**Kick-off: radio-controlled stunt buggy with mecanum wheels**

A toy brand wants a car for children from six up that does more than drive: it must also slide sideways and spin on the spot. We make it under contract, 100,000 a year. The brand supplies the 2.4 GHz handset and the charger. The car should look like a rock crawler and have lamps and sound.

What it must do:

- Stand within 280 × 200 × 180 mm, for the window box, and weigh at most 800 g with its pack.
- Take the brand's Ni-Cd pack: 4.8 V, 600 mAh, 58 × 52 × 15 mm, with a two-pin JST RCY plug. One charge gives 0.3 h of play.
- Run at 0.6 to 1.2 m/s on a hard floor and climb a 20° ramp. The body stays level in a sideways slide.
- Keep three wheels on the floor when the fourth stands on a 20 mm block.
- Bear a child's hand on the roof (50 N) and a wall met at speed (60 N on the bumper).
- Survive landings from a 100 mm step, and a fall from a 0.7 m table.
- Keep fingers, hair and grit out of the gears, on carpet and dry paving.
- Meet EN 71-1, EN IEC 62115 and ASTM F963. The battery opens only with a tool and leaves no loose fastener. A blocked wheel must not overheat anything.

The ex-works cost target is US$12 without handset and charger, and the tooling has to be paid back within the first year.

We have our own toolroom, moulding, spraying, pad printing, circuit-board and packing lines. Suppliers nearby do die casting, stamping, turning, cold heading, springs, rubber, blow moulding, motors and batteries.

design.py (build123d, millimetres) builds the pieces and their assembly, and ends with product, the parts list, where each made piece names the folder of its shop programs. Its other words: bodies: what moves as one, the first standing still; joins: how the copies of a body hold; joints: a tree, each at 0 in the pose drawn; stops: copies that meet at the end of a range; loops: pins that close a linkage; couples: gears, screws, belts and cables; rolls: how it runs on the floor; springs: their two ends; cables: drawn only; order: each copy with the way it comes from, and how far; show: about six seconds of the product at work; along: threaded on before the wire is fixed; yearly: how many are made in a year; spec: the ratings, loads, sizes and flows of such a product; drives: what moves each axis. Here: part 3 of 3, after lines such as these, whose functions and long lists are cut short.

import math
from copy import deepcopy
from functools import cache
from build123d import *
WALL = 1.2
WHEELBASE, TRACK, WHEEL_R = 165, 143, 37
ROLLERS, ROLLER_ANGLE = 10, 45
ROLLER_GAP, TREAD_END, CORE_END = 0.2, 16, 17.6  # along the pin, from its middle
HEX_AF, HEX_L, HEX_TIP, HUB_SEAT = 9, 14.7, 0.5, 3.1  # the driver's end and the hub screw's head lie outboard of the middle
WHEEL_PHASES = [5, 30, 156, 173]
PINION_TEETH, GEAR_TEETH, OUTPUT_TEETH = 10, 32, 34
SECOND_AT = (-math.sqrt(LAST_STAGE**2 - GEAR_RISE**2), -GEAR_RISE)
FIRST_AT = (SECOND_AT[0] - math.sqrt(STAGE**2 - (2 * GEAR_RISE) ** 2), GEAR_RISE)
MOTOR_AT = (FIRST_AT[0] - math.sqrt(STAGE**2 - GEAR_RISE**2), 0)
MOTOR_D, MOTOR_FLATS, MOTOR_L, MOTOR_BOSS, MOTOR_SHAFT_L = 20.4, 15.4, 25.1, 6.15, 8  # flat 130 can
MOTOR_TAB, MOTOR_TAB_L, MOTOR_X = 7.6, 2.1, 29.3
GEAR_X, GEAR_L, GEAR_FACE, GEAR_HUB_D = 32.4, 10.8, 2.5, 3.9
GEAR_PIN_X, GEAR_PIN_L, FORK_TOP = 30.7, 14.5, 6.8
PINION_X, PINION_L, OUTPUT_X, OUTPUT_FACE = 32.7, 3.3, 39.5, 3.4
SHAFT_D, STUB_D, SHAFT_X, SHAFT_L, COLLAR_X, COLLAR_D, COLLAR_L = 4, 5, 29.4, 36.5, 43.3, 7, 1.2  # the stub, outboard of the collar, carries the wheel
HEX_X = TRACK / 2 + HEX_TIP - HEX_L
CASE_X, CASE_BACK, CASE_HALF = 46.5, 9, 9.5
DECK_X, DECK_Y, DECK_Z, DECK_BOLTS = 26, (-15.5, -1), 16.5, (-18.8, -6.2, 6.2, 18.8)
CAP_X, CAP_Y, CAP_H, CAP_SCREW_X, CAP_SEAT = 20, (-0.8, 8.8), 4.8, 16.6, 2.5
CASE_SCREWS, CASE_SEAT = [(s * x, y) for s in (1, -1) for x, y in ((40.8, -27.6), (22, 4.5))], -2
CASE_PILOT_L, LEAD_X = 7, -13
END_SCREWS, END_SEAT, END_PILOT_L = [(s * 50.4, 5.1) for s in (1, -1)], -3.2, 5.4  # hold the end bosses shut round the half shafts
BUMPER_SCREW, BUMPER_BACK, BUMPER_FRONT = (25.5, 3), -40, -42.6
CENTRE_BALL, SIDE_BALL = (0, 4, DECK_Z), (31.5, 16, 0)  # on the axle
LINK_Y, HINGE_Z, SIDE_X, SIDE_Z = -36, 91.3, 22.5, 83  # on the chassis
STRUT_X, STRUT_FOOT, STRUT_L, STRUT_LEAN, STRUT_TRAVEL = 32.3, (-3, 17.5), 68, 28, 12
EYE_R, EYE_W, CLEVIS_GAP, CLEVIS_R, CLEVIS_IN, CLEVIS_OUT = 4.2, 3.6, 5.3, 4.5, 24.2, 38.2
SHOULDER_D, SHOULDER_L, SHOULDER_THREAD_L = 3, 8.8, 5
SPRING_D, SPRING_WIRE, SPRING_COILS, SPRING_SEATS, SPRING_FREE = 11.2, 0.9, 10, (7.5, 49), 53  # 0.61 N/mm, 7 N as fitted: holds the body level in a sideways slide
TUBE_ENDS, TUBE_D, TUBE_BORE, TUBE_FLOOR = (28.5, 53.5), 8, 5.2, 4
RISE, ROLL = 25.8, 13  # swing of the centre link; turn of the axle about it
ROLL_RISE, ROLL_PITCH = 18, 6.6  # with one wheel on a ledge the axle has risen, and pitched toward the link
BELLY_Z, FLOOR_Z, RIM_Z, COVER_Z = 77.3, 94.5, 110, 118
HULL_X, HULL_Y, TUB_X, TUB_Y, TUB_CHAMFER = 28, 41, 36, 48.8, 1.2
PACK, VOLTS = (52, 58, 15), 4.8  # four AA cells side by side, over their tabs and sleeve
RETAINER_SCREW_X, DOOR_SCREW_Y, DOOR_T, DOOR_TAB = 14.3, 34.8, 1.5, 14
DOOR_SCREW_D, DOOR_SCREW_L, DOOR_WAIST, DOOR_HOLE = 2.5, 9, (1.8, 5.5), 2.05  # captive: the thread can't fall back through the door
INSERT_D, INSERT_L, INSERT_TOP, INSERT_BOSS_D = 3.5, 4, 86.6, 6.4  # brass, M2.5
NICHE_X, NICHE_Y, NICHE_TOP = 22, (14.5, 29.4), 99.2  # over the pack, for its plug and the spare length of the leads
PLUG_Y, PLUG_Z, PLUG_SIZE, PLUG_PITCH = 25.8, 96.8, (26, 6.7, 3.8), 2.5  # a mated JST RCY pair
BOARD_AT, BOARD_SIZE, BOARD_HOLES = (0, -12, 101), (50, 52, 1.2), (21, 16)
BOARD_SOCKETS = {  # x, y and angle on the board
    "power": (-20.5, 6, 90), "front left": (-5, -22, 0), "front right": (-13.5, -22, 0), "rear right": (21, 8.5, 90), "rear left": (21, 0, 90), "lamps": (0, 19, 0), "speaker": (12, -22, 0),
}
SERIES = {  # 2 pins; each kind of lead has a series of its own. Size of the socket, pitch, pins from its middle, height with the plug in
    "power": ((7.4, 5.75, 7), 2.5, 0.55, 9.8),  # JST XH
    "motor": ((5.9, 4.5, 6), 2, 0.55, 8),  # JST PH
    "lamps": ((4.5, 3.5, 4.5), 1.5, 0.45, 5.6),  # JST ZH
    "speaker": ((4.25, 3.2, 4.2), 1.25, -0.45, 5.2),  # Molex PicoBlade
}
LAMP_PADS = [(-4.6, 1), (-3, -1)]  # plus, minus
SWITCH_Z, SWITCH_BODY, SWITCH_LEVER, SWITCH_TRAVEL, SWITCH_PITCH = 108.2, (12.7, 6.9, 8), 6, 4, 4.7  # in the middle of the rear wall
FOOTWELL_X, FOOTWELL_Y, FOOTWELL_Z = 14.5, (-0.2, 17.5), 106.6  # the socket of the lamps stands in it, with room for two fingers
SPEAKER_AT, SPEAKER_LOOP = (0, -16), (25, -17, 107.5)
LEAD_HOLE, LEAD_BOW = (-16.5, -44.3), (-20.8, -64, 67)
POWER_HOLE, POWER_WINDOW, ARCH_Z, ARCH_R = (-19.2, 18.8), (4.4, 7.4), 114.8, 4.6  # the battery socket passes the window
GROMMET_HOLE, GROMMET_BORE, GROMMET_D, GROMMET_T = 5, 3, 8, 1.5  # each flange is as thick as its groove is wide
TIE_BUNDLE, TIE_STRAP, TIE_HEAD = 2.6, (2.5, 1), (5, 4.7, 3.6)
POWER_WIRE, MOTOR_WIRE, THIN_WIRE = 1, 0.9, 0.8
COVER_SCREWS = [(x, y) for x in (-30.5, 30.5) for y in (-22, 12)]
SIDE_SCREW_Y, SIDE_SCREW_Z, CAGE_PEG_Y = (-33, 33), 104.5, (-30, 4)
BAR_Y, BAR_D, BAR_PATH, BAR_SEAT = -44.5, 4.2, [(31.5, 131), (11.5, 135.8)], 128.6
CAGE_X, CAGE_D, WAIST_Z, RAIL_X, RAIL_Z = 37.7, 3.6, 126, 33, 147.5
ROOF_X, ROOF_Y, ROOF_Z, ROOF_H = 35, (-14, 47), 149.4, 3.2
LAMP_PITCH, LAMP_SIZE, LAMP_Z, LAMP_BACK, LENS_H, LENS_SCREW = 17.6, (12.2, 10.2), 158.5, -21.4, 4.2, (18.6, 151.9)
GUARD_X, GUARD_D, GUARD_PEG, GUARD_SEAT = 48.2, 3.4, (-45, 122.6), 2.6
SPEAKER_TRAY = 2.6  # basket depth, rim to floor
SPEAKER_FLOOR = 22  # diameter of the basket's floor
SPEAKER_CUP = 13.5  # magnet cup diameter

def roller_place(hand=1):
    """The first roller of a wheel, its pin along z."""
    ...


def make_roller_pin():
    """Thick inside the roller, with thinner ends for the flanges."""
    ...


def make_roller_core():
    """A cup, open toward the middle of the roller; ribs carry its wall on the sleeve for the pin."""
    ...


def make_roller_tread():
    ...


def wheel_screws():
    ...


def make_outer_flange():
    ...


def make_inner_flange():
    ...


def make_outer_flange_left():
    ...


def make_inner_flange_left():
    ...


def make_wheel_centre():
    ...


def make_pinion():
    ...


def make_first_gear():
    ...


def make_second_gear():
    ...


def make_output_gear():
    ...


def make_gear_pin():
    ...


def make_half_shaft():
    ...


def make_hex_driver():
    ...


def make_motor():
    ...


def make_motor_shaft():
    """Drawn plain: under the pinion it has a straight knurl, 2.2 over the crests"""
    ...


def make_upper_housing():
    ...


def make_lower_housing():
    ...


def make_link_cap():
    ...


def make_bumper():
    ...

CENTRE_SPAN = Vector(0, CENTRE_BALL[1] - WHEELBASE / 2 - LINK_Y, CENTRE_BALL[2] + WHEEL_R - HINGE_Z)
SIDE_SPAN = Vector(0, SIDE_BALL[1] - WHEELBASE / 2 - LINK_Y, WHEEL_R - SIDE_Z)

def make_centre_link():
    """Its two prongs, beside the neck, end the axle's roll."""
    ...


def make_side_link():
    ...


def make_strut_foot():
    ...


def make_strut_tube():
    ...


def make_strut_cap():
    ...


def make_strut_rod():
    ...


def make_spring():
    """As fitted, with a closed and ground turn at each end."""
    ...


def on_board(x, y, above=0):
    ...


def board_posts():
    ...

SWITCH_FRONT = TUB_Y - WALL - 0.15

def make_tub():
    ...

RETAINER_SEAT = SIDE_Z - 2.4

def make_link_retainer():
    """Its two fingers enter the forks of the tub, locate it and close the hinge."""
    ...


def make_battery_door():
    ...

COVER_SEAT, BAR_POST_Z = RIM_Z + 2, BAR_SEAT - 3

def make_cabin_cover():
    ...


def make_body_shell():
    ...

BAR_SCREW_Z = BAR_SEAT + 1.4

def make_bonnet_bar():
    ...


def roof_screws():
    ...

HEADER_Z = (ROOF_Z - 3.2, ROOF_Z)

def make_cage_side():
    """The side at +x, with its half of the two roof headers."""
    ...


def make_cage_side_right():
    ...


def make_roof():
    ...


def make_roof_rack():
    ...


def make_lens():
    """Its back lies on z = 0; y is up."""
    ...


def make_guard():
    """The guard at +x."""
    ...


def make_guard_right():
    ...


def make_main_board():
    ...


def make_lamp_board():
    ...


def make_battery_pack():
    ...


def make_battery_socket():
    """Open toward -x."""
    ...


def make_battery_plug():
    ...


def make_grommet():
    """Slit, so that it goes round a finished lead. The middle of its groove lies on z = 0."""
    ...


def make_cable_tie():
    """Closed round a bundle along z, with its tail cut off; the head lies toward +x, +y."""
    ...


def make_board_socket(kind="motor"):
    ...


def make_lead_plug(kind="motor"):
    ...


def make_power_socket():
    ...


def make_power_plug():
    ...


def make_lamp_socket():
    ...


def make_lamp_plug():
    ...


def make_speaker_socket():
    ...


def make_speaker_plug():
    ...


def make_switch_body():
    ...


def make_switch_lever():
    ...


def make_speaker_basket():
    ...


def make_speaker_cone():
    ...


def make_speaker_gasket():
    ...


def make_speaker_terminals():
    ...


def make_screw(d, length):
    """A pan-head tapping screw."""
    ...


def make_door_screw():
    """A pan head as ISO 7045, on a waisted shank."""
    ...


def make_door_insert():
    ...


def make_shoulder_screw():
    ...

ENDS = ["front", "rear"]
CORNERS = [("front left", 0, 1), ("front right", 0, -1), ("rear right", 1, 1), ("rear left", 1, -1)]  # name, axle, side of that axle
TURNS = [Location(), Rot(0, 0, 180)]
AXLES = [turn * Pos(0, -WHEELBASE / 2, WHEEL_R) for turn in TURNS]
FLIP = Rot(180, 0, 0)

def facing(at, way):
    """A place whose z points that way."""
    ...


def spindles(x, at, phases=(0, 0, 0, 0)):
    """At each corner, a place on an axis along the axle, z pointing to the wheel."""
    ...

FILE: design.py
def meshing(phase, driver, follower, teeth):
    """The angle of the wheel's tooth when its pinion stands at phase."""
    line = math.degrees(math.atan2(follower[1] - driver[1], follower[0] - driver[0]))
    return line + 180 + 180 / teeth - (phase - line) * PINION_TEETH / teeth


FIRST_PHASE = meshing(0, MOTOR_AT, FIRST_AT, GEAR_TEETH)
SECOND_PHASE = meshing(FIRST_PHASE, FIRST_AT, SECOND_AT, GEAR_TEETH)
OUTPUT_PHASE = meshing(SECOND_PHASE, SECOND_AT, (0, 0), OUTPUT_TEETH)
HUB_PHASES = [180 - phase for phase in WHEEL_PHASES]
MOTORS, WHEELS = spindles(MOTOR_X, MOTOR_AT), spindles(TRACK / 2, (0, 0), HUB_PHASES)
ROLLER_PLACES = [wheel * Rot(0, 0, 360 * k / ROLLERS) * roller_place(s) for wheel, (_, _, s) in zip(WHEELS, CORNERS) for k in range(ROLLERS)]
HALF_ROLLERS = [place * end for place in ROLLER_PLACES for end in (Location(), FLIP)]
STRUTS = [AXLES[a] * Pos(s * STRUT_X, *STRUT_FOOT) * Rot(-STRUT_LEAN, 0, 0) for _, a, s in CORNERS]
CENTRE_LINKS = [turn * Plane((0, LINK_Y, HINGE_Z), x_dir=(1, 0, 0), z_dir=Vector(1, 0, 0).cross(CENTRE_SPAN)).location for turn in TURNS]
SIDE_LINKS = [TURNS[a] * Plane((s * SIDE_X, LINK_Y, SIDE_Z), x_dir=(s, 0, 0), z_dir=Vector(s, 0, 0).cross(SIDE_SPAN)).location for _, a, s in CORNERS]
SWITCH = Pos(0, SWITCH_FRONT - SWITCH_BODY[2], SWITCH_Z) * Rot(-90, 0, 0)
SPEAKER = Pos(*SPEAKER_AT, COVER_Z - WALL - 1)
PLUG = Pos(0, PLUG_Y, PLUG_Z)
SOCKETS = {name: Pos(on_board(x, y)) * Rot(0, 0, angle) for name, (x, y, angle) in BOARD_SOCKETS.items()}
MOTOR_SOCKETS = [SOCKETS[corner] for corner, _, _ in CORNERS]
GROMMETS = [axle * facing((LEAD_X, CASE_BACK - WALL / 2, 0), (0, 1, 0)) for axle in AXLES]
TIE_HALF = TIE_HEAD[1] / 2 + 0.1
TIES = [  # each lies behind the hole that its leads leave by, and takes a pull off their ends
    *[axle * Pos(LEAD_X, CASE_BACK - WALL / 2 - 1.5 * GROMMET_T - TIE_HALF, 0) * Rot(-90, 0, 0) for axle in AXLES],
    *[turn * Pos(*LEAD_HOLE, FLOOR_Z + WALL + TIE_HALF) for turn in TURNS],
    Pos(*POWER_HOLE, NICHE_TOP + WALL + TIE_HALF),
]
LENS = Pos(0, LAMP_BACK, LAMP_Z) * Rot(90, 0, 0)
UP, DOWN = (0, 0, 1), (0, 0, -1)
HOUSING_SEATS = [(*at, CASE_SEAT) for at in CASE_SCREWS] + [(*at, END_SEAT) for at in END_SCREWS]

SCREWS = {  # name: diameter, length, places
    "Wheel screw": (2.3, 8, [wheel * facing((x, -y, -2), DOWN) for wheel in WHEELS for x, y in wheel_screws()]),
    "Hub screw": (2.6, 8, [wheel * Pos(0, 0, HUB_SEAT) for wheel in WHEELS]),
    "Housing screw": (2.3, 8, [axle * facing(seat, DOWN) for axle in AXLES for seat in HOUSING_SEATS]),
    "Cap screw": (2.3, 8, [AXLES[a] * Pos(s * CAP_SCREW_X, CENTRE_BALL[1], DECK_Z + CAP_SEAT) for _, a, s in CORNERS]),
    "Bumper screw": (2.3, 7, [AXLES[0] * facing((s * BUMPER_SCREW[0], BUMPER_FRONT + 0.6, BUMPER_SCREW[1]), (0, -1, 0)) for s in (1, -1)]),
    "Retainer screw": (2.3, 8, [TURNS[a] * facing((s * RETAINER_SCREW_X, LINK_Y, RETAINER_SEAT), DOWN) for _, a, s in CORNERS]),
    "Board screw": (2.3, 6, [Pos(x, y, BOARD_AT[2] + BOARD_SIZE[2]) for x, y in board_posts()[:2]]),
    "Cover screw": (2.3, 8, [Pos(x, y, COVER_SEAT) for x, y in COVER_SCREWS]),
    "Bonnet screw": (2.3, 10, [Pos(s * BAR_PATH[0][0], BAR_Y, BAR_SCREW_Z) for s in (1, -1)]),
    "Roof screw": (2.3, 8, [facing((x, y, HEADER_Z[0]), DOWN) for x, y in roof_screws()]),
    "Lens screw": (2.3, 8, [LENS * Pos(s * LENS_SCREW[0], LENS_SCREW[1] - LAMP_Z, LENS_H - 1.2) for s in (1, -1)]),
    "Guard screw": (2.3, 12, [facing((s * (2 * CAGE_X - TUB_X + GUARD_SEAT), y, SIDE_SCREW_Z), (s, 0, 0)) for s in (1, -1) for y in SIDE_SCREW_Y]),
}
STRUT_SCREWS = [strut * facing((s * (SHOULDER_L - CLEVIS_GAP / 2), 0, z), (s, 0, 0)) for z in (0, STRUT_L) for strut, (_, _, s) in zip(STRUTS, CORNERS)]
DOOR_SCREWS = [turn * facing((0, -DOOR_SCREW_Y, BELLY_Z), DOWN) for turn in TURNS]


def copies(piece, places):
    return [place * piece for place in places]


def screws(name):
    d, length, places = SCREWS[name]
    return copies(make_screw(d, length), places)


if __name__ == "__main__":
    assembly = Compound(children=[
        Location() * make_tub(),  # Tub-1
        *copies(make_link_retainer(), TURNS),  # Link retainer
        Pos(0, 0, BELLY_Z) * make_battery_door(),  # Battery door-1
        Location() * make_cabin_cover(),  # Cabin cover-1
        Location() * make_body_shell(),  # Body shell-1
        Location() * make_bonnet_bar(),  # Bonnet bar-1
        Location() * make_cage_side(),  # Left cage side-1
        Location() * make_cage_side_right(),  # Right cage side-1
        Location() * make_guard(),  # Left guard-1
        Location() * make_guard_right(),  # Right guard-1
        Location() * make_roof(),  # Roof-1
        Location() * make_roof_rack(),  # Roof rack-1
        LENS * make_lens(),  # Lens-1
        LENS * make_lamp_board(),  # Lamp board-1
        Pos(BOARD_AT) * make_main_board(),  # Main board-1
        Pos(0, 0, BELLY_Z + DOOR_T + PACK[2] / 2) * make_battery_pack(),  # Battery pack-1
        PLUG * make_battery_socket(),  # Battery socket-1
        PLUG * make_battery_plug(),  # Battery plug-1
        *copies(make_board_socket(), MOTOR_SOCKETS),  # Board socket
        *copies(make_lead_plug(), MOTOR_SOCKETS),  # Lead plug
        SOCKETS["power"] * make_power_socket(),  # Power socket-1
        SOCKETS["power"] * make_power_plug(),  # Power plug-1
        SOCKETS["lamps"] * make_lamp_socket(),  # Lamp socket-1
        SOCKETS["lamps"] * make_lamp_plug(),  # Lamp plug-1
        SOCKETS["speaker"] * make_speaker_socket(),  # Speaker socket-1
        SOCKETS["speaker"] * make_speaker_plug(),  # Speaker plug-1
        *copies(make_grommet(), GROMMETS),  # Grommet
        *copies(make_cable_tie(), TIES),  # Cable tie
        SWITCH * make_switch_body(),  # Switch body-1
        SWITCH * make_switch_lever(),  # Switch lever-1
        SPEAKER * make_speaker_basket(),  # Speaker basket-1
        SPEAKER * make_speaker_cone(),  # Speaker cone-1
        SPEAKER * make_speaker_gasket(),  # Speaker gasket-1
        SPEAKER * make_speaker_terminals(),  # Speaker terminals-1
        *copies(make_lower_housing(), AXLES),  # Lower housing
        *copies(make_upper_housing(), AXLES),  # Upper housing
        *copies(make_link_cap(), [axle * Pos(0, 0, DECK_Z) for axle in AXLES]),  # Link cap
        AXLES[0] * make_bumper(),  # Bumper-1
        *copies(make_motor(), MOTORS),  # Motor
        *copies(make_motor_shaft(), MOTORS),  # Motor shaft
        *copies(make_pinion(), spindles(PINION_X, MOTOR_AT)),  # Pinion
        *copies(make_first_gear(), spindles(GEAR_X, FIRST_AT, 4 * [FIRST_PHASE])),  # First gear
        *copies(make_second_gear(), spindles(GEAR_X, SECOND_AT, 4 * [SECOND_PHASE])),  # Second gear
        *copies(make_gear_pin(), spindles(GEAR_PIN_X + GEAR_PIN_L / 2, FIRST_AT) + spindles(GEAR_PIN_X + GEAR_PIN_L / 2, SECOND_AT)),  # Gear pin
        *copies(make_output_gear(), spindles(OUTPUT_X, (0, 0), 4 * [OUTPUT_PHASE])),  # Output gear
        *copies(make_half_shaft(), spindles(SHAFT_X, (0, 0))),  # Half shaft
        *copies(make_hex_driver(), spindles(HEX_X, (0, 0), HUB_PHASES)),  # Hex driver
        *copies(make_inner_flange(), [wheel * FLIP for wheel in WHEELS[::2]]),  # Right-hand inner flange
        *copies(make_inner_flange_left(), [wheel * FLIP for wheel in WHEELS[1::2]]),  # Left-hand inner flange
        *copies(make_outer_flange(), WHEELS[::2]),  # Right-hand outer flange
        *copies(make_outer_flange_left(), WHEELS[1::2]),  # Left-hand outer flange
        *copies(make_wheel_centre(), WHEELS),  # Wheel centre
        *copies(make_roller_pin(), ROLLER_PLACES),  # Roller pin
        *copies(make_roller_core(), HALF_ROLLERS),  # Roller core
        *copies(make_roller_tread(), HALF_ROLLERS),  # Roller tread
        *copies(make_centre_link(), CENTRE_LINKS),  # Centre link
        *copies(make_side_link(), SIDE_LINKS),  # Side link
        *copies(make_strut_foot(), STRUTS),  # Strut foot
        *copies(make_strut_rod(), STRUTS),  # Strut rod
        *copies(make_strut_tube(), STRUTS),  # Strut tube
        *copies(make_strut_cap(), [strut * Pos(0, 0, STRUT_L) for strut in STRUTS]),  # Strut cap
        *copies(make_spring(), [strut * Pos(0, 0, SPRING_SEATS[0]) for strut in STRUTS]),  # Spring
        *copies(make_shoulder_screw(), STRUT_SCREWS),  # Strut screw
        *screws("Wheel screw"),  # Wheel screw
        *screws("Hub screw"),  # Hub screw
        *screws("Housing screw"),  # Housing screw
        *screws("Cap screw"),  # Cap screw
        *screws("Bumper screw"),  # Bumper screw
        *screws("Retainer screw"),  # Retainer screw
        *copies(make_door_screw(), DOOR_SCREWS),  # Door screw
        *copies(make_door_insert(), [turn * Pos(0, -DOOR_SCREW_Y, INSERT_TOP) for turn in TURNS]),  # Door insert
        *screws("Board screw"),  # Board screw
        *screws("Cover screw"),  # Cover screw
        *screws("Bonnet screw"),  # Bonnet screw
        *screws("Roof screw"),  # Roof screw
        *screws("Lens screw"),  # Lens screw
        *screws("Guard screw"),  # Guard screw
    ])


# ---------------------------------------------------------------- the product

ORANGE, BLACK, GREY = "#f28020 plastic", "#1e1e20 plastic", "#77757a plastic"

MADE = [
    ("Tub", "ABS", BLACK), ("Link retainer", "ABS", BLACK), ("Battery door", "ABS", BLACK), ("Cabin cover", "ABS", BLACK),
    ("Body shell", "ABS", ORANGE), ("Bonnet bar", "ABS", GREY), ("Left cage side", "ABS", BLACK), ("Right cage side", "ABS", BLACK),
    ("Left guard", "PP", GREY), ("Right guard", "PP", GREY), ("Roof", "ABS", ORANGE), ("Roof rack", "ABS", GREY), ("Lens", "PC", "clear"),
    ("Lamp board", "FR4", "green"), ("Main board", "FR4", "green"),
    ("Lower housing", "ABS", BLACK), ("Upper housing", "ABS", BLACK), ("Link cap", "ABS", BLACK), ("Bumper", "PP", BLACK),
    ("Pinion", "PA6", "white plastic"), ("First gear", "acetal (POM)", "white plastic"), ("Second gear", "PA6", "white plastic"),
    ("Output gear", "acetal (POM)", "white plastic"), ("Gear pin", "cold-heading steel C10C", "zinc steel"),
    ("Half shaft", "cold-heading steel C10C", "zinc steel"), ("Hex driver", "PA6", "#d8d8a0 plastic"),
    ("Right-hand inner flange", "ABS", ORANGE), ("Left-hand inner flange", "ABS", ORANGE), ("Right-hand outer flange", "ABS", ORANGE),
    ("Left-hand outer flange", "ABS", ORANGE), ("Wheel centre", "ABS", GREY), ("Roller pin", "steel C45", "blackened steel"),
    ("Roller core", "PP", "white plastic"), ("Roller tread", "TPE", "#736a72 plastic"),
    ("Centre link", "PA6-GF30", BLACK), ("Side link", "PA6", BLACK), ("Strut foot", "ABS", BLACK), ("Strut tube", "ABS", BLACK), ("Strut cap", "ABS", BLACK),
    ("Strut rod", "cold-heading steel C10C", "#c8504a paint"), ("Spring", "spring steel", "#c8504a paint"),
]
MOTOR = "small brushed DC motor 130, 4.8 V, 8800 rpm, 3.5 mN m and 0.75 A stalled, knurled shaft, with 100 nF and a 0.3 A resettable fuse in its end cap"
LOUDSPEAKER = "small loudspeaker 28 x 5, 8 ohm, 0.5 W"
SLIDE_SWITCH = "slide switch SPDT, 12.7 x 6.9, 4 mm travel, lever 6"
pieces = {name: {"folder": name.lower().replace(" ", "_").replace("-", "_"), "material": material, "finish": finish} for name, material, finish in MADE}
pieces |= {name: {"bought": f"TAPPING {d}x{length}", "finish": "zinc steel" if name in ("Cap screw", "Lens screw") else "blackened steel"} for name, (d, length, _) in SCREWS.items()}
pieces |= {
    "Motor": {"bought": MOTOR, "material": "steel", "finish": "zinc steel", "grams": 17.2},
    "Motor shaft": {"bought": MOTOR, "material": "steel", "finish": "steel", "grams": 0.3},
    "Battery pack": {"bought": "Ni-Cd battery pack 4.8 V 600 mAh, 4 AA cells and a resettable strap fuse in a sleeve", "material": "steel", "finish": "#e8d020 plastic", "grams": 85},
    "Battery socket": {"bought": "connector socket JST RCY, 2 pins, 3 A", "material": "PA6", "finish": "red plastic", "grams": 0.6},
    "Battery plug": {"bought": "connector plug JST RCY, 2 pins, 3 A", "material": "PA6", "finish": "red plastic", "grams": 0.4},
    "Board socket": {"bought": "connector header JST B2B-PH-K, 2 pins, 2 A", "material": "PA6", "finish": "white plastic", "grams": 0.15},
    "Lead plug": {"bought": "connector plug JST PHR-2, 2 pins, 2 A", "material": "PA6", "finish": "white plastic", "grams": 0.12},
    "Power socket": {"bought": "connector header JST B2B-XH-A, 2 pins, 3 A", "material": "PA6", "finish": "white plastic", "grams": 0.25},
    "Power plug": {"bought": "connector plug JST XHP-2, 2 pins, 3 A", "material": "PA6", "finish": "white plastic", "grams": 0.2},
    "Lamp socket": {"bought": "connector header JST B2B-ZR, 2 pins, 1 A", "material": "PA6", "finish": "white plastic", "grams": 0.08},
    "Lamp plug": {"bought": "connector plug JST ZHR-2, 2 pins, 1 A", "material": "PA6", "finish": "white plastic", "grams": 0.05},
    "Speaker socket": {"bought": "connector header Molex PicoBlade 53047-0210, 2 pins, 1 A", "material": "PA6", "finish": "white plastic", "grams": 0.06},
    "Speaker plug": {"bought": "connector plug Molex PicoBlade 51021-0200, 2 pins, 1 A", "material": "PA6", "finish": "white plastic", "grams": 0.04},
    "Grommet": {"bought": "split rubber grommet for a 5 mm hole, 5 x 3, 1.5 mm panel", "material": "rubber", "finish": "black rubber", "grams": 0.19, "flexible": True},
    "Cable tie": {"bought": "nylon cable tie, 2.5 wide, closed on a 2.6 bundle and cut off", "material": "pa66", "finish": "black plastic", "grams": 0.12},
    "Switch body": {"bought": SLIDE_SWITCH, "material": "zinc steel", "finish": "zinc steel", "grams": 1.54},
    "Switch lever": {"bought": SLIDE_SWITCH, "material": "pom", "finish": "black plastic", "grams": 0.3},
    "Speaker basket": {"bought": LOUDSPEAKER, "material": "zinc steel", "finish": "zinc steel", "grams": 5.2},
    "Speaker cone": {"bought": LOUDSPEAKER, "material": "paper or polyester film", "finish": "black", "grams": 0.16, "flexible": True},
    "Speaker gasket": {"bought": LOUDSPEAKER, "material": "grey board", "finish": "grey", "grams": 0.08},
    "Speaker terminals": {"bought": LOUDSPEAKER, "material": "epoxy board with solder pads", "finish": "green", "grams": 0.03},
    "Door insert": {"bought": "INSERT M2.5x4", "finish": "brass"},
    "Door screw": {"bought": "captive screw M2.5 x 9, pan head, shank waisted to 1.8 x 5.5", "material": "steel", "finish": "blackened steel", "grams": 0.5,
                   "threads": [{"male": True, "d": DOOR_SCREW_D, "pitch": 0.45, "from": [0, 0, -DOOR_WAIST[1]], "to": [0, 0, -DOOR_SCREW_L]}]},
    "Strut screw": {"bought": "shoulder tapping screw, shoulder 3 x 8.8, thread 2.3 x 5", "material": "steel", "finish": "blackened steel", "grams": 0.9,
                    "threads": [{"male": True, "d": 2.3, "pitch": -1, "from": [0, 0, -SHOULDER_L], "to": [0, 0, -SHOULDER_L - SHOULDER_THREAD_L]}]},
}


def point(place, at=(0, 0, 0)):
    return [round(v, 4) for v in (place * Pos(at)).position]


def way(place, along=UP):
    return [round(v, 6) for v in (place * Pos(along)).position - place.position]


def named(piece, group=0, each=1):
    """The names of one group of a piece's copies."""
    return [f"{piece}-{group * each + k + 1}" for k in range(each)]


def put(names, side=None, travel=30):
    return {"put": [names] if isinstance(names, str) else names} | ({"from": list(side), "travel": travel} if side else {})


def tied(n):
    return {"put": [f"Cable tie-{n}"], "in_place": "tied"}


def drive_in(name, group=0, each=None):
    """Screws that go in from one side."""
    places = SCREWS[name][2]
    each = each or len(places)
    return put(named(name, group, each), way(places[group * each]), 45)


bodies, joins, joints, loops, stops, couples, springs, drives, tyres, order = {"frame": ["Tub-1"]}, [], [], [], [], [], [], [], [], []


def joint(name, kind, on, members, at, axis, **more):
    """A joint, and the body of the same name that it moves."""
    bodies[name] = members
    joints.append({"name": name, "type": kind, "on": on, "moves": name, "at": at, "axis": axis, **more})


for a, end in enumerate(ENDS):
    n = a + 1
    joint(f"{end} rise", "hinge", "frame", [f"Centre link-{n}"], point(CENTRE_LINKS[a]), way(TURNS[a], (-1, 0, 0)), range=[0, RISE], holds_by="load")
    joint(f"{end} axle", "ball", f"{end} rise", [f"Lower housing-{n}", f"Upper housing-{n}", f"Link cap-{n}", *named("Housing screw", a, len(HOUSING_SEATS)), *named("Cap screw", a, 2), f"Grommet-{n}", f"Cable tie-{n}"],
          point(AXLES[a], CENTRE_BALL), way(CENTRE_LINKS[a], (0, 1, 0)), range={"tilt": [-5, 5], "lean": [-10, 10], "turn": [-ROLL, ROLL]}, after={f"{end} rise": ROLL_RISE})
    stops.append({"joint": f"{end} rise", "at": RISE, "between": [f"Centre link-{n}", "Tub-1"]})
    stops.append({"joint": f"{end} rise", "at": 0, "between": [f"Strut rod-{2 * n}", f"Strut tube-{2 * n}"]})
    stops += [{"joint": f"{end} axle.turn", "at": at, "between": [f"Centre link-{n}", f"Upper housing-{n}"]} for at in (-ROLL, ROLL)]
    joins.append([f"Door insert-{n}", f"Link retainer-{n}", "press"])
bodies["front axle"] += ["Bumper-1", *named("Bumper screw", 0, 2)]

RATIOS = [GEAR_TEETH / PINION_TEETH, GEAR_TEETH / PINION_TEETH, OUTPUT_TEETH / PINION_TEETH]  # 34.8 in all
for c, (corner, a, s) in enumerate(CORNERS):
    n, axle, wheel, strut = c + 1, f"{ENDS[a]} axle", f"{corner} wheel", STRUTS[c]
    hand = "Right-hand" if s > 0 else "Left-hand"
    inner, outer = f"{hand} inner flange-{a + 1}", f"{hand} outer flange-{a + 1}"
    out, inward, along = way(WHEELS[c]), way(WHEELS[c], DOWN), way(strut)
    bodies[axle] += [f"Motor-{n}", f"Gear pin-{n}", f"Gear pin-{n + 4}", f"Strut screw-{n}"]

    # the drive: a wheel that turns positively rolls forward
    joint(wheel, "hinge", axle, [f"Half shaft-{n}", f"Output gear-{n}", f"Hex driver-{n}", inner, outer, f"Wheel centre-{n}", f"Hub screw-{n}", *named("Wheel screw", c, 4), *named("Roller pin", c, ROLLERS)],
          point(AXLES[a], (s * CASE_X, 0, 0)), [1, 0, 0])
    joint(f"{corner} second gear", "hinge", axle, [f"Second gear-{n}"], point(AXLES[a], (s * OUTPUT_X, *SECOND_AT)), [1, 0, 0])
    joint(f"{corner} first gear", "hinge", axle, [f"First gear-{n}"], point(AXLES[a], (s * OUTPUT_X, *FIRST_AT)), [1, 0, 0])
    joint(f"{corner} rotor", "hinge", axle, [f"Motor shaft-{n}", f"Pinion-{n}"], point(MOTORS[c]), [1, 0, 0])
    couples += [{"follows": f"{corner} second gear", "drive": wheel, "ratio": -RATIOS[2], "between": [f"Second gear-{n}", f"Output gear-{n}"]},
                {"follows": f"{corner} first gear", "drive": f"{corner} second gear", "ratio": -RATIOS[1], "between": [f"First gear-{n}", f"Second gear-{n}"]},
                {"follows": f"{corner} rotor", "drive": f"{corner} first gear", "ratio": -RATIOS[0], "between": [f"Pinion-{n}", f"First gear-{n}"]}]
    drives.append({"joint": wheel, "by": [f"Motor-{n}", f"Motor shaft-{n}"], "rated": 0.02, "peak": 0.085, "speed": 1500})  # at 70% efficiency
    joins += [[f"Pinion-{n}", f"Motor shaft-{n}", "press"], [f"Output gear-{n}", f"Half shaft-{n}", "press"], [f"Hex driver-{n}", f"Half shaft-{n}", "press"]]
    order += [
        {"group": f"shaft {n}", "steps": [put(f"Half shaft-{n}"), put(f"Output gear-{n}", inward), put(f"Hex driver-{n}", out)]},
        {"group": f"motor {n}", "steps": [put([f"Motor-{n}", f"Motor shaft-{n}"]), put(f"Pinion-{n}", out)]},
        {"group": f"first gear {n}", "steps": [put(f"First gear-{n}"), put(f"Gear pin-{n}", inward)]},
        {"group": f"second gear {n}", "steps": [put(f"Second gear-{n}"), put(f"Gear pin-{n + 4}", inward)]},
    ]

    # the rollers: the pins are pressed into the inner flange, and two halves turn freely on each
    rollers = range(c * ROLLERS, (c + 1) * ROLLERS)
    steps = [put(inner), put(named("Roller pin", c, ROLLERS), out, 40)]
    joins += [[pin, inner, "press"] for pin in named("Roller pin", c, ROLLERS)]
    for h in [2 * r + 1 for r in rollers] + [2 * r for r in rollers]:
        half = [f"Roller core-{h + 1}", f"Roller tread-{h + 1}"]
        joint(f"roller {h + 1}", "hinge", wheel, half, point(HALF_ROLLERS[h], (0, 0, TREAD_END / 2)), way(HALF_ROLLERS[h]))
        joins.append([half[1], half[0], "overmould"])
        order.append({"group": f"half roller {h + 1}", "steps": [put(half[0]), put(half[1], way(HALF_ROLLERS[h]))]})
        steps.append(put(f"@half roller {h + 1}", way(ROLLER_PLACES[h // 2]), 45))
    tyres.append([wheel, *named("Roller tread", c, 2 * ROLLERS)])
    order.append({"group": f"wheel {n}", "steps": [*steps, put(outer, out, 40), put(f"Wheel centre-{n}", out), drive_in("Wheel screw", c, 4)]})

    joint(f"{corner} link", "ball", "frame", [f"Side link-{n}"], point(SIDE_LINKS[c]), way(SIDE_LINKS[c], (0, 1, 0)), range={"tilt": [-10, 10], "lean": [-34, 34], "turn": [-12, 12]})
    loops.append({"between": [f"{corner} link", axle], "type": "ball", "at": point(AXLES[a], (s * SIDE_BALL[0], *SIDE_BALL[1:])), "axis": way(SIDE_LINKS[c], (0, 1, 0))})
    joint(f"{corner} strut", "ball", "frame", [f"Strut tube-{n}", f"Strut cap-{n}"], point(strut, (0, 0, STRUT_L)), [1, 0, 0], range={"tilt": [-9, 9], "lean": [-9, 9], "turn": [-26, 26]})
    joint(f"{corner} plunger", "turn-slide", f"{corner} strut", [f"Strut rod-{n}", f"Strut foot-{n}", f"Spring-{n}"], point(strut, (0, 0, TUBE_ENDS[0])), along, range={"slide": [0, STRUT_TRAVEL], "turn": [-15, 15]})
    loops.append({"between": [f"{corner} plunger", axle], "type": "ball", "at": point(strut), "axis": [1, 0, 0]})
    springs.append({"copy": f"Spring-{n}", "from": [f"{corner} plunger", point(strut, (0, 0, SPRING_SEATS[0]))], "to": [f"{corner} strut", point(strut, (0, 0, SPRING_SEATS[1]))]})
    joins += [[f"Strut foot-{n}", f"Strut rod-{n}", "press"], [f"Strut cap-{n}", f"Strut tube-{n}", "glue"]]
    order.append({"group": f"strut {n}", "steps": [put(f"Strut tube-{n}"), put(f"Strut rod-{n}", along, 55), put(f"Spring-{n}", way(strut, DOWN), 50), put(f"Strut foot-{n}", way(strut, DOWN)), put(f"Strut cap-{n}", along)]})

joint("power switch", "slide", "frame", ["Switch lever-1"], point(SWITCH, (0, 0, SWITCH_BODY[2])), [1, 0, 0], range=[0, SWITCH_TRAVEL])
joins += [["Speaker gasket-1", "Cabin cover-1", "glue"], ["Battery plug-1", "Battery socket-1", "press"]]
sockets = [*named("Board socket", 0, len(CORNERS)), "Power socket-1", "Speaker socket-1", "Lamp socket-1"]
plugs = [*named("Lead plug", 0, len(CORNERS)), "Power plug-1", "Speaker plug-1"]
lamp_plug = "Lamp plug-1"  # goes in through the cockpit of the fitted body, while the cage still lies beside the car on the loop of its lead
for socket, plug in zip(sockets, [*plugs, lamp_plug]):
    joins += [[socket, "Main board-1", "solder"], [plug, socket, "press"]]

chassis = []  # the gears drop into their seats one by one and roll into mesh; the tub lies upside down, and takes one axle at a time
for a, end in enumerate(ENDS):
    n, pair = a + 1, (2 * a + 1, 2 * a + 2)
    steps = [put(f"Lower housing-{n}"), *[put([f"@{part} {k}" for k in pair], UP) for part in ("second gear", "shaft", "motor", "first gear")], put(f"Grommet-{n}", UP), tied(n),
             put(named("Side link", a, 2), UP), put(f"Upper housing-{n}", UP, 70), drive_in("Housing screw", a, len(HOUSING_SEATS)),
             put(f"Centre link-{n}", UP), put(f"Link cap-{n}", UP, 20), drive_in("Cap screw", a, 2)]
    order += [{"group": f"{end} axle", "steps": steps + ([put("Bumper-1", (0, -1, 0)), drive_in("Bumper screw")] if end == "front" else [])},
              {"group": f"{end} retainer", "steps": [put(f"Link retainer-{n}"), put(f"Door insert-{n}", UP)]}]
    chassis += [put(f"@{end} axle", DOWN, 60), put(f"@{end} retainer", DOWN, 14), drive_in("Retainer screw", a, 2)]
    for k in pair:
        chassis += [put(f"@strut {k}", way(STRUTS[k - 1], (0, -1, 0)), 60), *[put(f"Strut screw-{j}", way(STRUT_SCREWS[j - 1]), 20) for j in (k, k + 4)]]
order += [
    {"group": "board", "steps": [put("Main board-1"), put(sockets, UP)]},
    {"group": "cover", "steps": [put("Cabin cover-1"), put([f"Speaker {part}-1" for part in ("basket", "cone", "gasket", "terminals")], DOWN)]},
    {"group": "lamps", "steps": [put("Lens-1"), put("Lamp board-1", (0, 1, 0))]},
    {"group": "cage", "steps": [put("Roof rack-1"), put("@lamps", (0, -1, 0)), drive_in("Lens screw"), put("Roof-1", DOWN), put("Left cage side-1", DOWN, 60), put("Right cage side-1", DOWN, 60), drive_in("Roof screw")]},
    {"group": "door", "steps": [put("Battery door-1"), put(named("Door screw", 0, 2), DOWN)]},
    put("Tub-1"), *chassis,
    put(["Switch body-1", "Switch lever-1"], UP), put("Battery socket-1", DOWN), tied(5), put("@board", UP), drive_in("Board screw"),
    tied(3), tied(4), put(plugs, UP), put("@cover", UP), drive_in("Cover screw"),
    put("Body shell-1", UP, 60), put("Bonnet bar-1", UP), drive_in("Bonnet screw"), put(lamp_plug, UP), put("@cage", UP, 70),
    put("Left guard-1", (1, 0, 0)), drive_in("Guard screw", 0, 2), put("Right guard-1", (-1, 0, 0)), drive_in("Guard screw", 1, 2),
    *[step for c in range(4) for step in (put(f"@wheel {c + 1}", way(WHEELS[c])), drive_in("Hub screw", c, 1))],
    {"put": ["Battery plug-1"], "path": [[-8.5, 0, 0], [0, 0, -30]]}, put("Battery pack-1", DOWN), put("@door", DOWN),
]

cables = []


def wire(d, colour, *through):
    """through: body, place and direction; on the frame if no body is named."""
    stations = [("frame", *station)[-3:] for station in through]
    cables.append({"d": d, "finish": f"{colour} plastic", "through": [[body, [round(v, 2) for v in at], [round(v, 3) for v in Vector(to).normalized()]] for body, at, to in stations]})


def arch(start, end):
    """Up from start, across under the cabin cover, and down to end."""
    a, b = (Vector(*tuple(at)[:2], ARCH_Z - ARCH_R) for at in (start, end))
    across, r = (b - a).normalized(), min(ARCH_R, (b - a).length / 2)
    crest = [a + (Vector(UP) + across) * r, b + (Vector(UP) - across) * r]
    stations = [(a, UP), *[(at, across) for at in crest[: 2 if r == ARCH_R else 1]], (b, DOWN)]
    return stations + ([(end, DOWN)] if end[2] < b.Z - 1 else [])


def plug_pin(name, pole):
    _, pitch, y, top = SERIES.get(name, SERIES["motor"])
    return point(SOCKETS[name], (pole * pitch / 2, y, top))


BACKWARD = (0, 1, 0)
for corner, a, s in CORNERS:
    on_axle = lambda at, to: (f"{ENDS[a]} axle", point(AXLES[a], at), way(AXLES[a], to))
    tip, y = MOTOR_X - MOTOR_L - MOTOR_TAB_L, MOTOR_AT[0]
    near_tab = [on_axle((s * (tip + 0.8), y + MOTOR_TAB, 0), BACKWARD)]
    far_tab = [on_axle((s * tip, y - MOTOR_TAB, 0), (-s * 0.6, 1, 0)), on_axle((s * 0.6, y - 2, 0), BACKWARD), on_axle((s * 0.6, y + MOTOR_TAB, 0), BACKWARD)]
    for pole, start in ((-1, near_tab), (1, far_tab)):
        twin = pole * MOTOR_WIRE / 2
        in_bundle = lambda y: on_axle((LEAD_X + s * 0.55, y, -pole * 0.55), BACKWARD)
        floor = point(TURNS[a], (LEAD_HOLE[0] + s * 0.55, LEAD_HOLE[1] + twin, FLOOR_Z - 1))
        wire(MOTOR_WIRE, "black", *start, in_bundle(0.5), in_bundle(CASE_BACK + 1.5), on_axle((LEAD_X - 3 + s * 1.5, CASE_BACK + 6.5 + twin, 8), (-0.25, 0, 1)),
             (f"{ENDS[a]} rise", point(TURNS[a], Vector(LEAD_BOW) + (2 * s, twin, -twin / 2)), way(TURNS[a], (0, 0.6, 1))), (floor, UP), *arch(floor, plug_pin(corner, pole)))

FORWARD = (0, -1, 0)
switch_pins = [Vector(point(SWITCH, (k * SWITCH_PITCH, 0, -3.2))) for k in (0, 1)]


def to_power_plug(pole, lane):
    """Forward along the side of the footwell, and down into the plug."""
    pin, r = Vector(plug_pin("power", pole)), 3.5 * POWER_WIRE
    return [((lane, FOOTWELL_Y[1] - 5, pin.Z + r), FORWARD), ((pin.X, pin.Y + r, pin.Z + r), FORWARD), (pin, DOWN)]


for pole, colour in ((-1, "red"), (1, "black")):  # both leads double back in the niche, so that the pair can be drawn out of the bay
    x, y, lane, low = PLUG_SIZE[0] / 2, PLUG_Y + pole * PLUG_PITCH / 2, POWER_HOLE[1] - 0.8 - pole * 0.6, PLUG_Z - 1.6
    turn, hole, cell_end = (y - lane) / 2, Vector(POWER_HOLE[0], lane + 0.8, PLUG_Z + 4), (PACK[0] / 2 + POWER_WIRE / 2, lane + 1.5)
    wire(POWER_WIRE, colour, ((-x, y, PLUG_Z), (-1, 0, 0)), ((-x - turn, y - turn, PLUG_Z - 1), (0, -1, -0.2)), ((-x, lane, low), (1, 0, 0)), ((x, lane, low), (1, 0, 0)),
         ((cell_end[0] - 3.4, cell_end[1], low + 0.6), (1, 0, 0)), ((*cell_end, low - 2.8), DOWN), ((*cell_end, BELLY_Z + DOOR_T + PACK[2] / 2), DOWN))
    to_switch = [(hole + (3.5, 4, 8), (0.8, 1, 0)), (switch_pins[0] + (-4, -8, 0), (1, 0.3, 0)), (switch_pins[0] + (0, -3, 0), BACKWARD), (switch_pins[0], BACKWARD)]
    wire(POWER_WIRE, colour, ((x, y, PLUG_Z), (1, 0, 0)), ((x + turn, y - turn, PLUG_Z), (0, -1, 0)), ((x, lane, PLUG_Z), (-1, 0, 0)), ((hole.X + 4, hole.Y, PLUG_Z), (-1, 0, 0)),
         (hole, UP), (hole + (0, 0, 4), UP), *(to_switch if pole < 0 else [(hole + (0, 0, 9), UP), *to_power_plug(pole, hole.X)]))
wire(POWER_WIRE, "red", (switch_pins[1], FORWARD), (switch_pins[1] + (0, -4, 0), FORWARD), ((-3, FOOTWELL_Y[1] + 6, SWITCH_Z + 4), (-1, 0, 0.2)),
     ((-FOOTWELL_X, FOOTWELL_Y[1] + 5, ARCH_Z), (-1, -0.2, 0)), *to_power_plug(-1, POWER_HOLE[0] - 4))
for pole, colour, pad_at in zip((-1, 1), ("#c020b0", "black"), LAMP_PADS):  # the loop in the footwell lets the cage lie beside the car
    x, pin = pole * THIN_WIRE / 2 - 1, Vector(plug_pin("lamps", pole))
    (front, back), side, low = FOOTWELL_Y, FOOTWELL_X - 3, FOOTWELL_Z + 2 + pole * THIN_WIRE / 2
    loop = [((x - 3, front + 3, COVER_Z - 2), (-0.6, 0, -1)), ((-side, pin.Y + 2, low), BACKWARD), ((4 - side, back - 2, low), (1, 0, 0)), ((side - 4, back - 2, low), (1, 0, 0)),
            ((side, pin.Y + 3, low + 2), (0, -1, 0.6)), (pin + (4, 0, 8.4 - pole * THIN_WIRE / 2), (-1, 0, 0))]
    wire(THIN_WIRE, colour, (point(LENS, (*pad_at, 0)), BACKWARD), (point(LENS, (*pad_at, -2.4)), BACKWARD), ((x - 1.6, ROOF_Y[0] - 1.4, ROOF_Z + 3), (0.3, 0, -1)),
         ((x, ROOF_Y[0] - 0.4, HEADER_Z[0] - 3), (0, 0.4, -1)), *loop, (pin + (0, 0, 3.4), DOWN), (pin, DOWN))
for pole, colour in ((-1, "red"), (1, "black")):  # the loop lets the cover be lifted clear to reach the plug
    tab, pin = Vector(point(SPEAKER, (pole * SPEAKER_CUP / 10, -(SPEAKER_FLOOR + SPEAKER_CUP) / 4, -SPEAKER_TRAY - 1.6))), Vector(plug_pin("speaker", pole))
    (x, y, z), twin = SPEAKER_LOOP, pole * THIN_WIRE / 2
    wire(THIN_WIRE, colour, (tab, (0, 0.4, -1)), ((tab.X + 1, tab.Y + 6, z), (0.2, 1, 0)), ((x - 17, y + 8 - twin, z), (1, 0, 0)), ((x - 6, y - twin, z), (1, -0.4, 0)),
         ((x - twin, y - 7, z + 2), (0, -1, 0.4)), ((x - 3, pin.Y + 2, ARCH_Z - 1 - twin), (-1, -0.8, 0.2)), (pin + (4, 0, 6.8 - twin), (-1, 0, 0)), (pin + (0, 0, 2.8), DOWN), (pin, DOWN))


show = [
    {"move": {"power switch": SWITCH_TRAVEL}, "seconds": 0.3},
    {"light": True, "seconds": 0.3},
    {"move": {"roll": 150}, "seconds": 1},
    {"move": {"roll": 190, "front rise": RISE / 2, "front axle.turn": 8}, "seconds": 0.6},
    {"move": {"roll": 230, "front rise": 22, "front axle.turn": 0}, "seconds": 0.5},
    {"move": {"roll": 290, "front rise": 0, "rear rise": RISE / 2, "rear axle.turn": 8}, "seconds": 0.7},
    {"move": {"roll": 320, "rear rise": 22, "rear axle.turn": 0}, "seconds": 0.5},
    {"move": {"roll": 350, "rear rise": 0}, "seconds": 0.5},
    {"move": {"roll": 0}, "seconds": 1.6},
]

product = {
    "name": "RC stunt buggy with mecanum wheels",
    "yearly": 100000,
    "pieces": pieces,
    "bodies": bodies,
    "joins": joins,
    "joints": joints,
    "loops": loops,
    "stops": stops,
    "couples": couples,
    "springs": springs,
    "drives": drives,
    "rolls": {"along": [0, -1, 0], "wheels": tyres},  # each wheel has its own motor, so the car also slides sideways and spins on the spot
    # Rails: 4.8 V from the pack through the JST RCY pair, the slide switch and a JST XH plug, on 24 AWG leads, to the main board's resettable fuse: 1 A running, and
    #   under 3 A for half a second with all motors stalled. A 6 V suppressor clamps it when the car is pushed while switched off.
    #   3.3 V, 50 mA from its 16 V regulator for the controller and the receiver. The switch, or loss of the radio signal, stops the drives.
    # Motors: 4.8 V, 0.75 A stalled; each hangs on one bridge of a DRV8833 (U4 front, U5 rear: 1.5 A, with dead time and a thermal cut-out) by a black 28 AWG pair and a JST PH plug.
    #   The controller reads each bridge's shunt through 10 kohm and 100 nF, and turns off a motor that draws over 0.5 A for half a second until the stick is let go.
    #   Behind that, the fuse in each motor trips from 0.6 A.
    # Lamps: 4.8 V, 48 mA, switched by Q1, on the purple and black pair and a JST ZH plug.
    # Speaker: 0.27 A in pulses through 10 ohm, switched by Q2, on a red and black pair and a Molex PicoBlade plug.
    "cables": cables,
    "order": order,
    "show": show,
    "spec": {"size": [180, 250, 170], "grams": 650, "volts": VOLTS, "run_hours": 0.3,
             "loads": [{"on": "Roof-1", "newtons": 50, "way": [0, 0, -1]}, {"on": "Bumper-1", "newtons": 60, "way": [0, 1, 0]}]},  # a child's hand; a wall met at speed
}
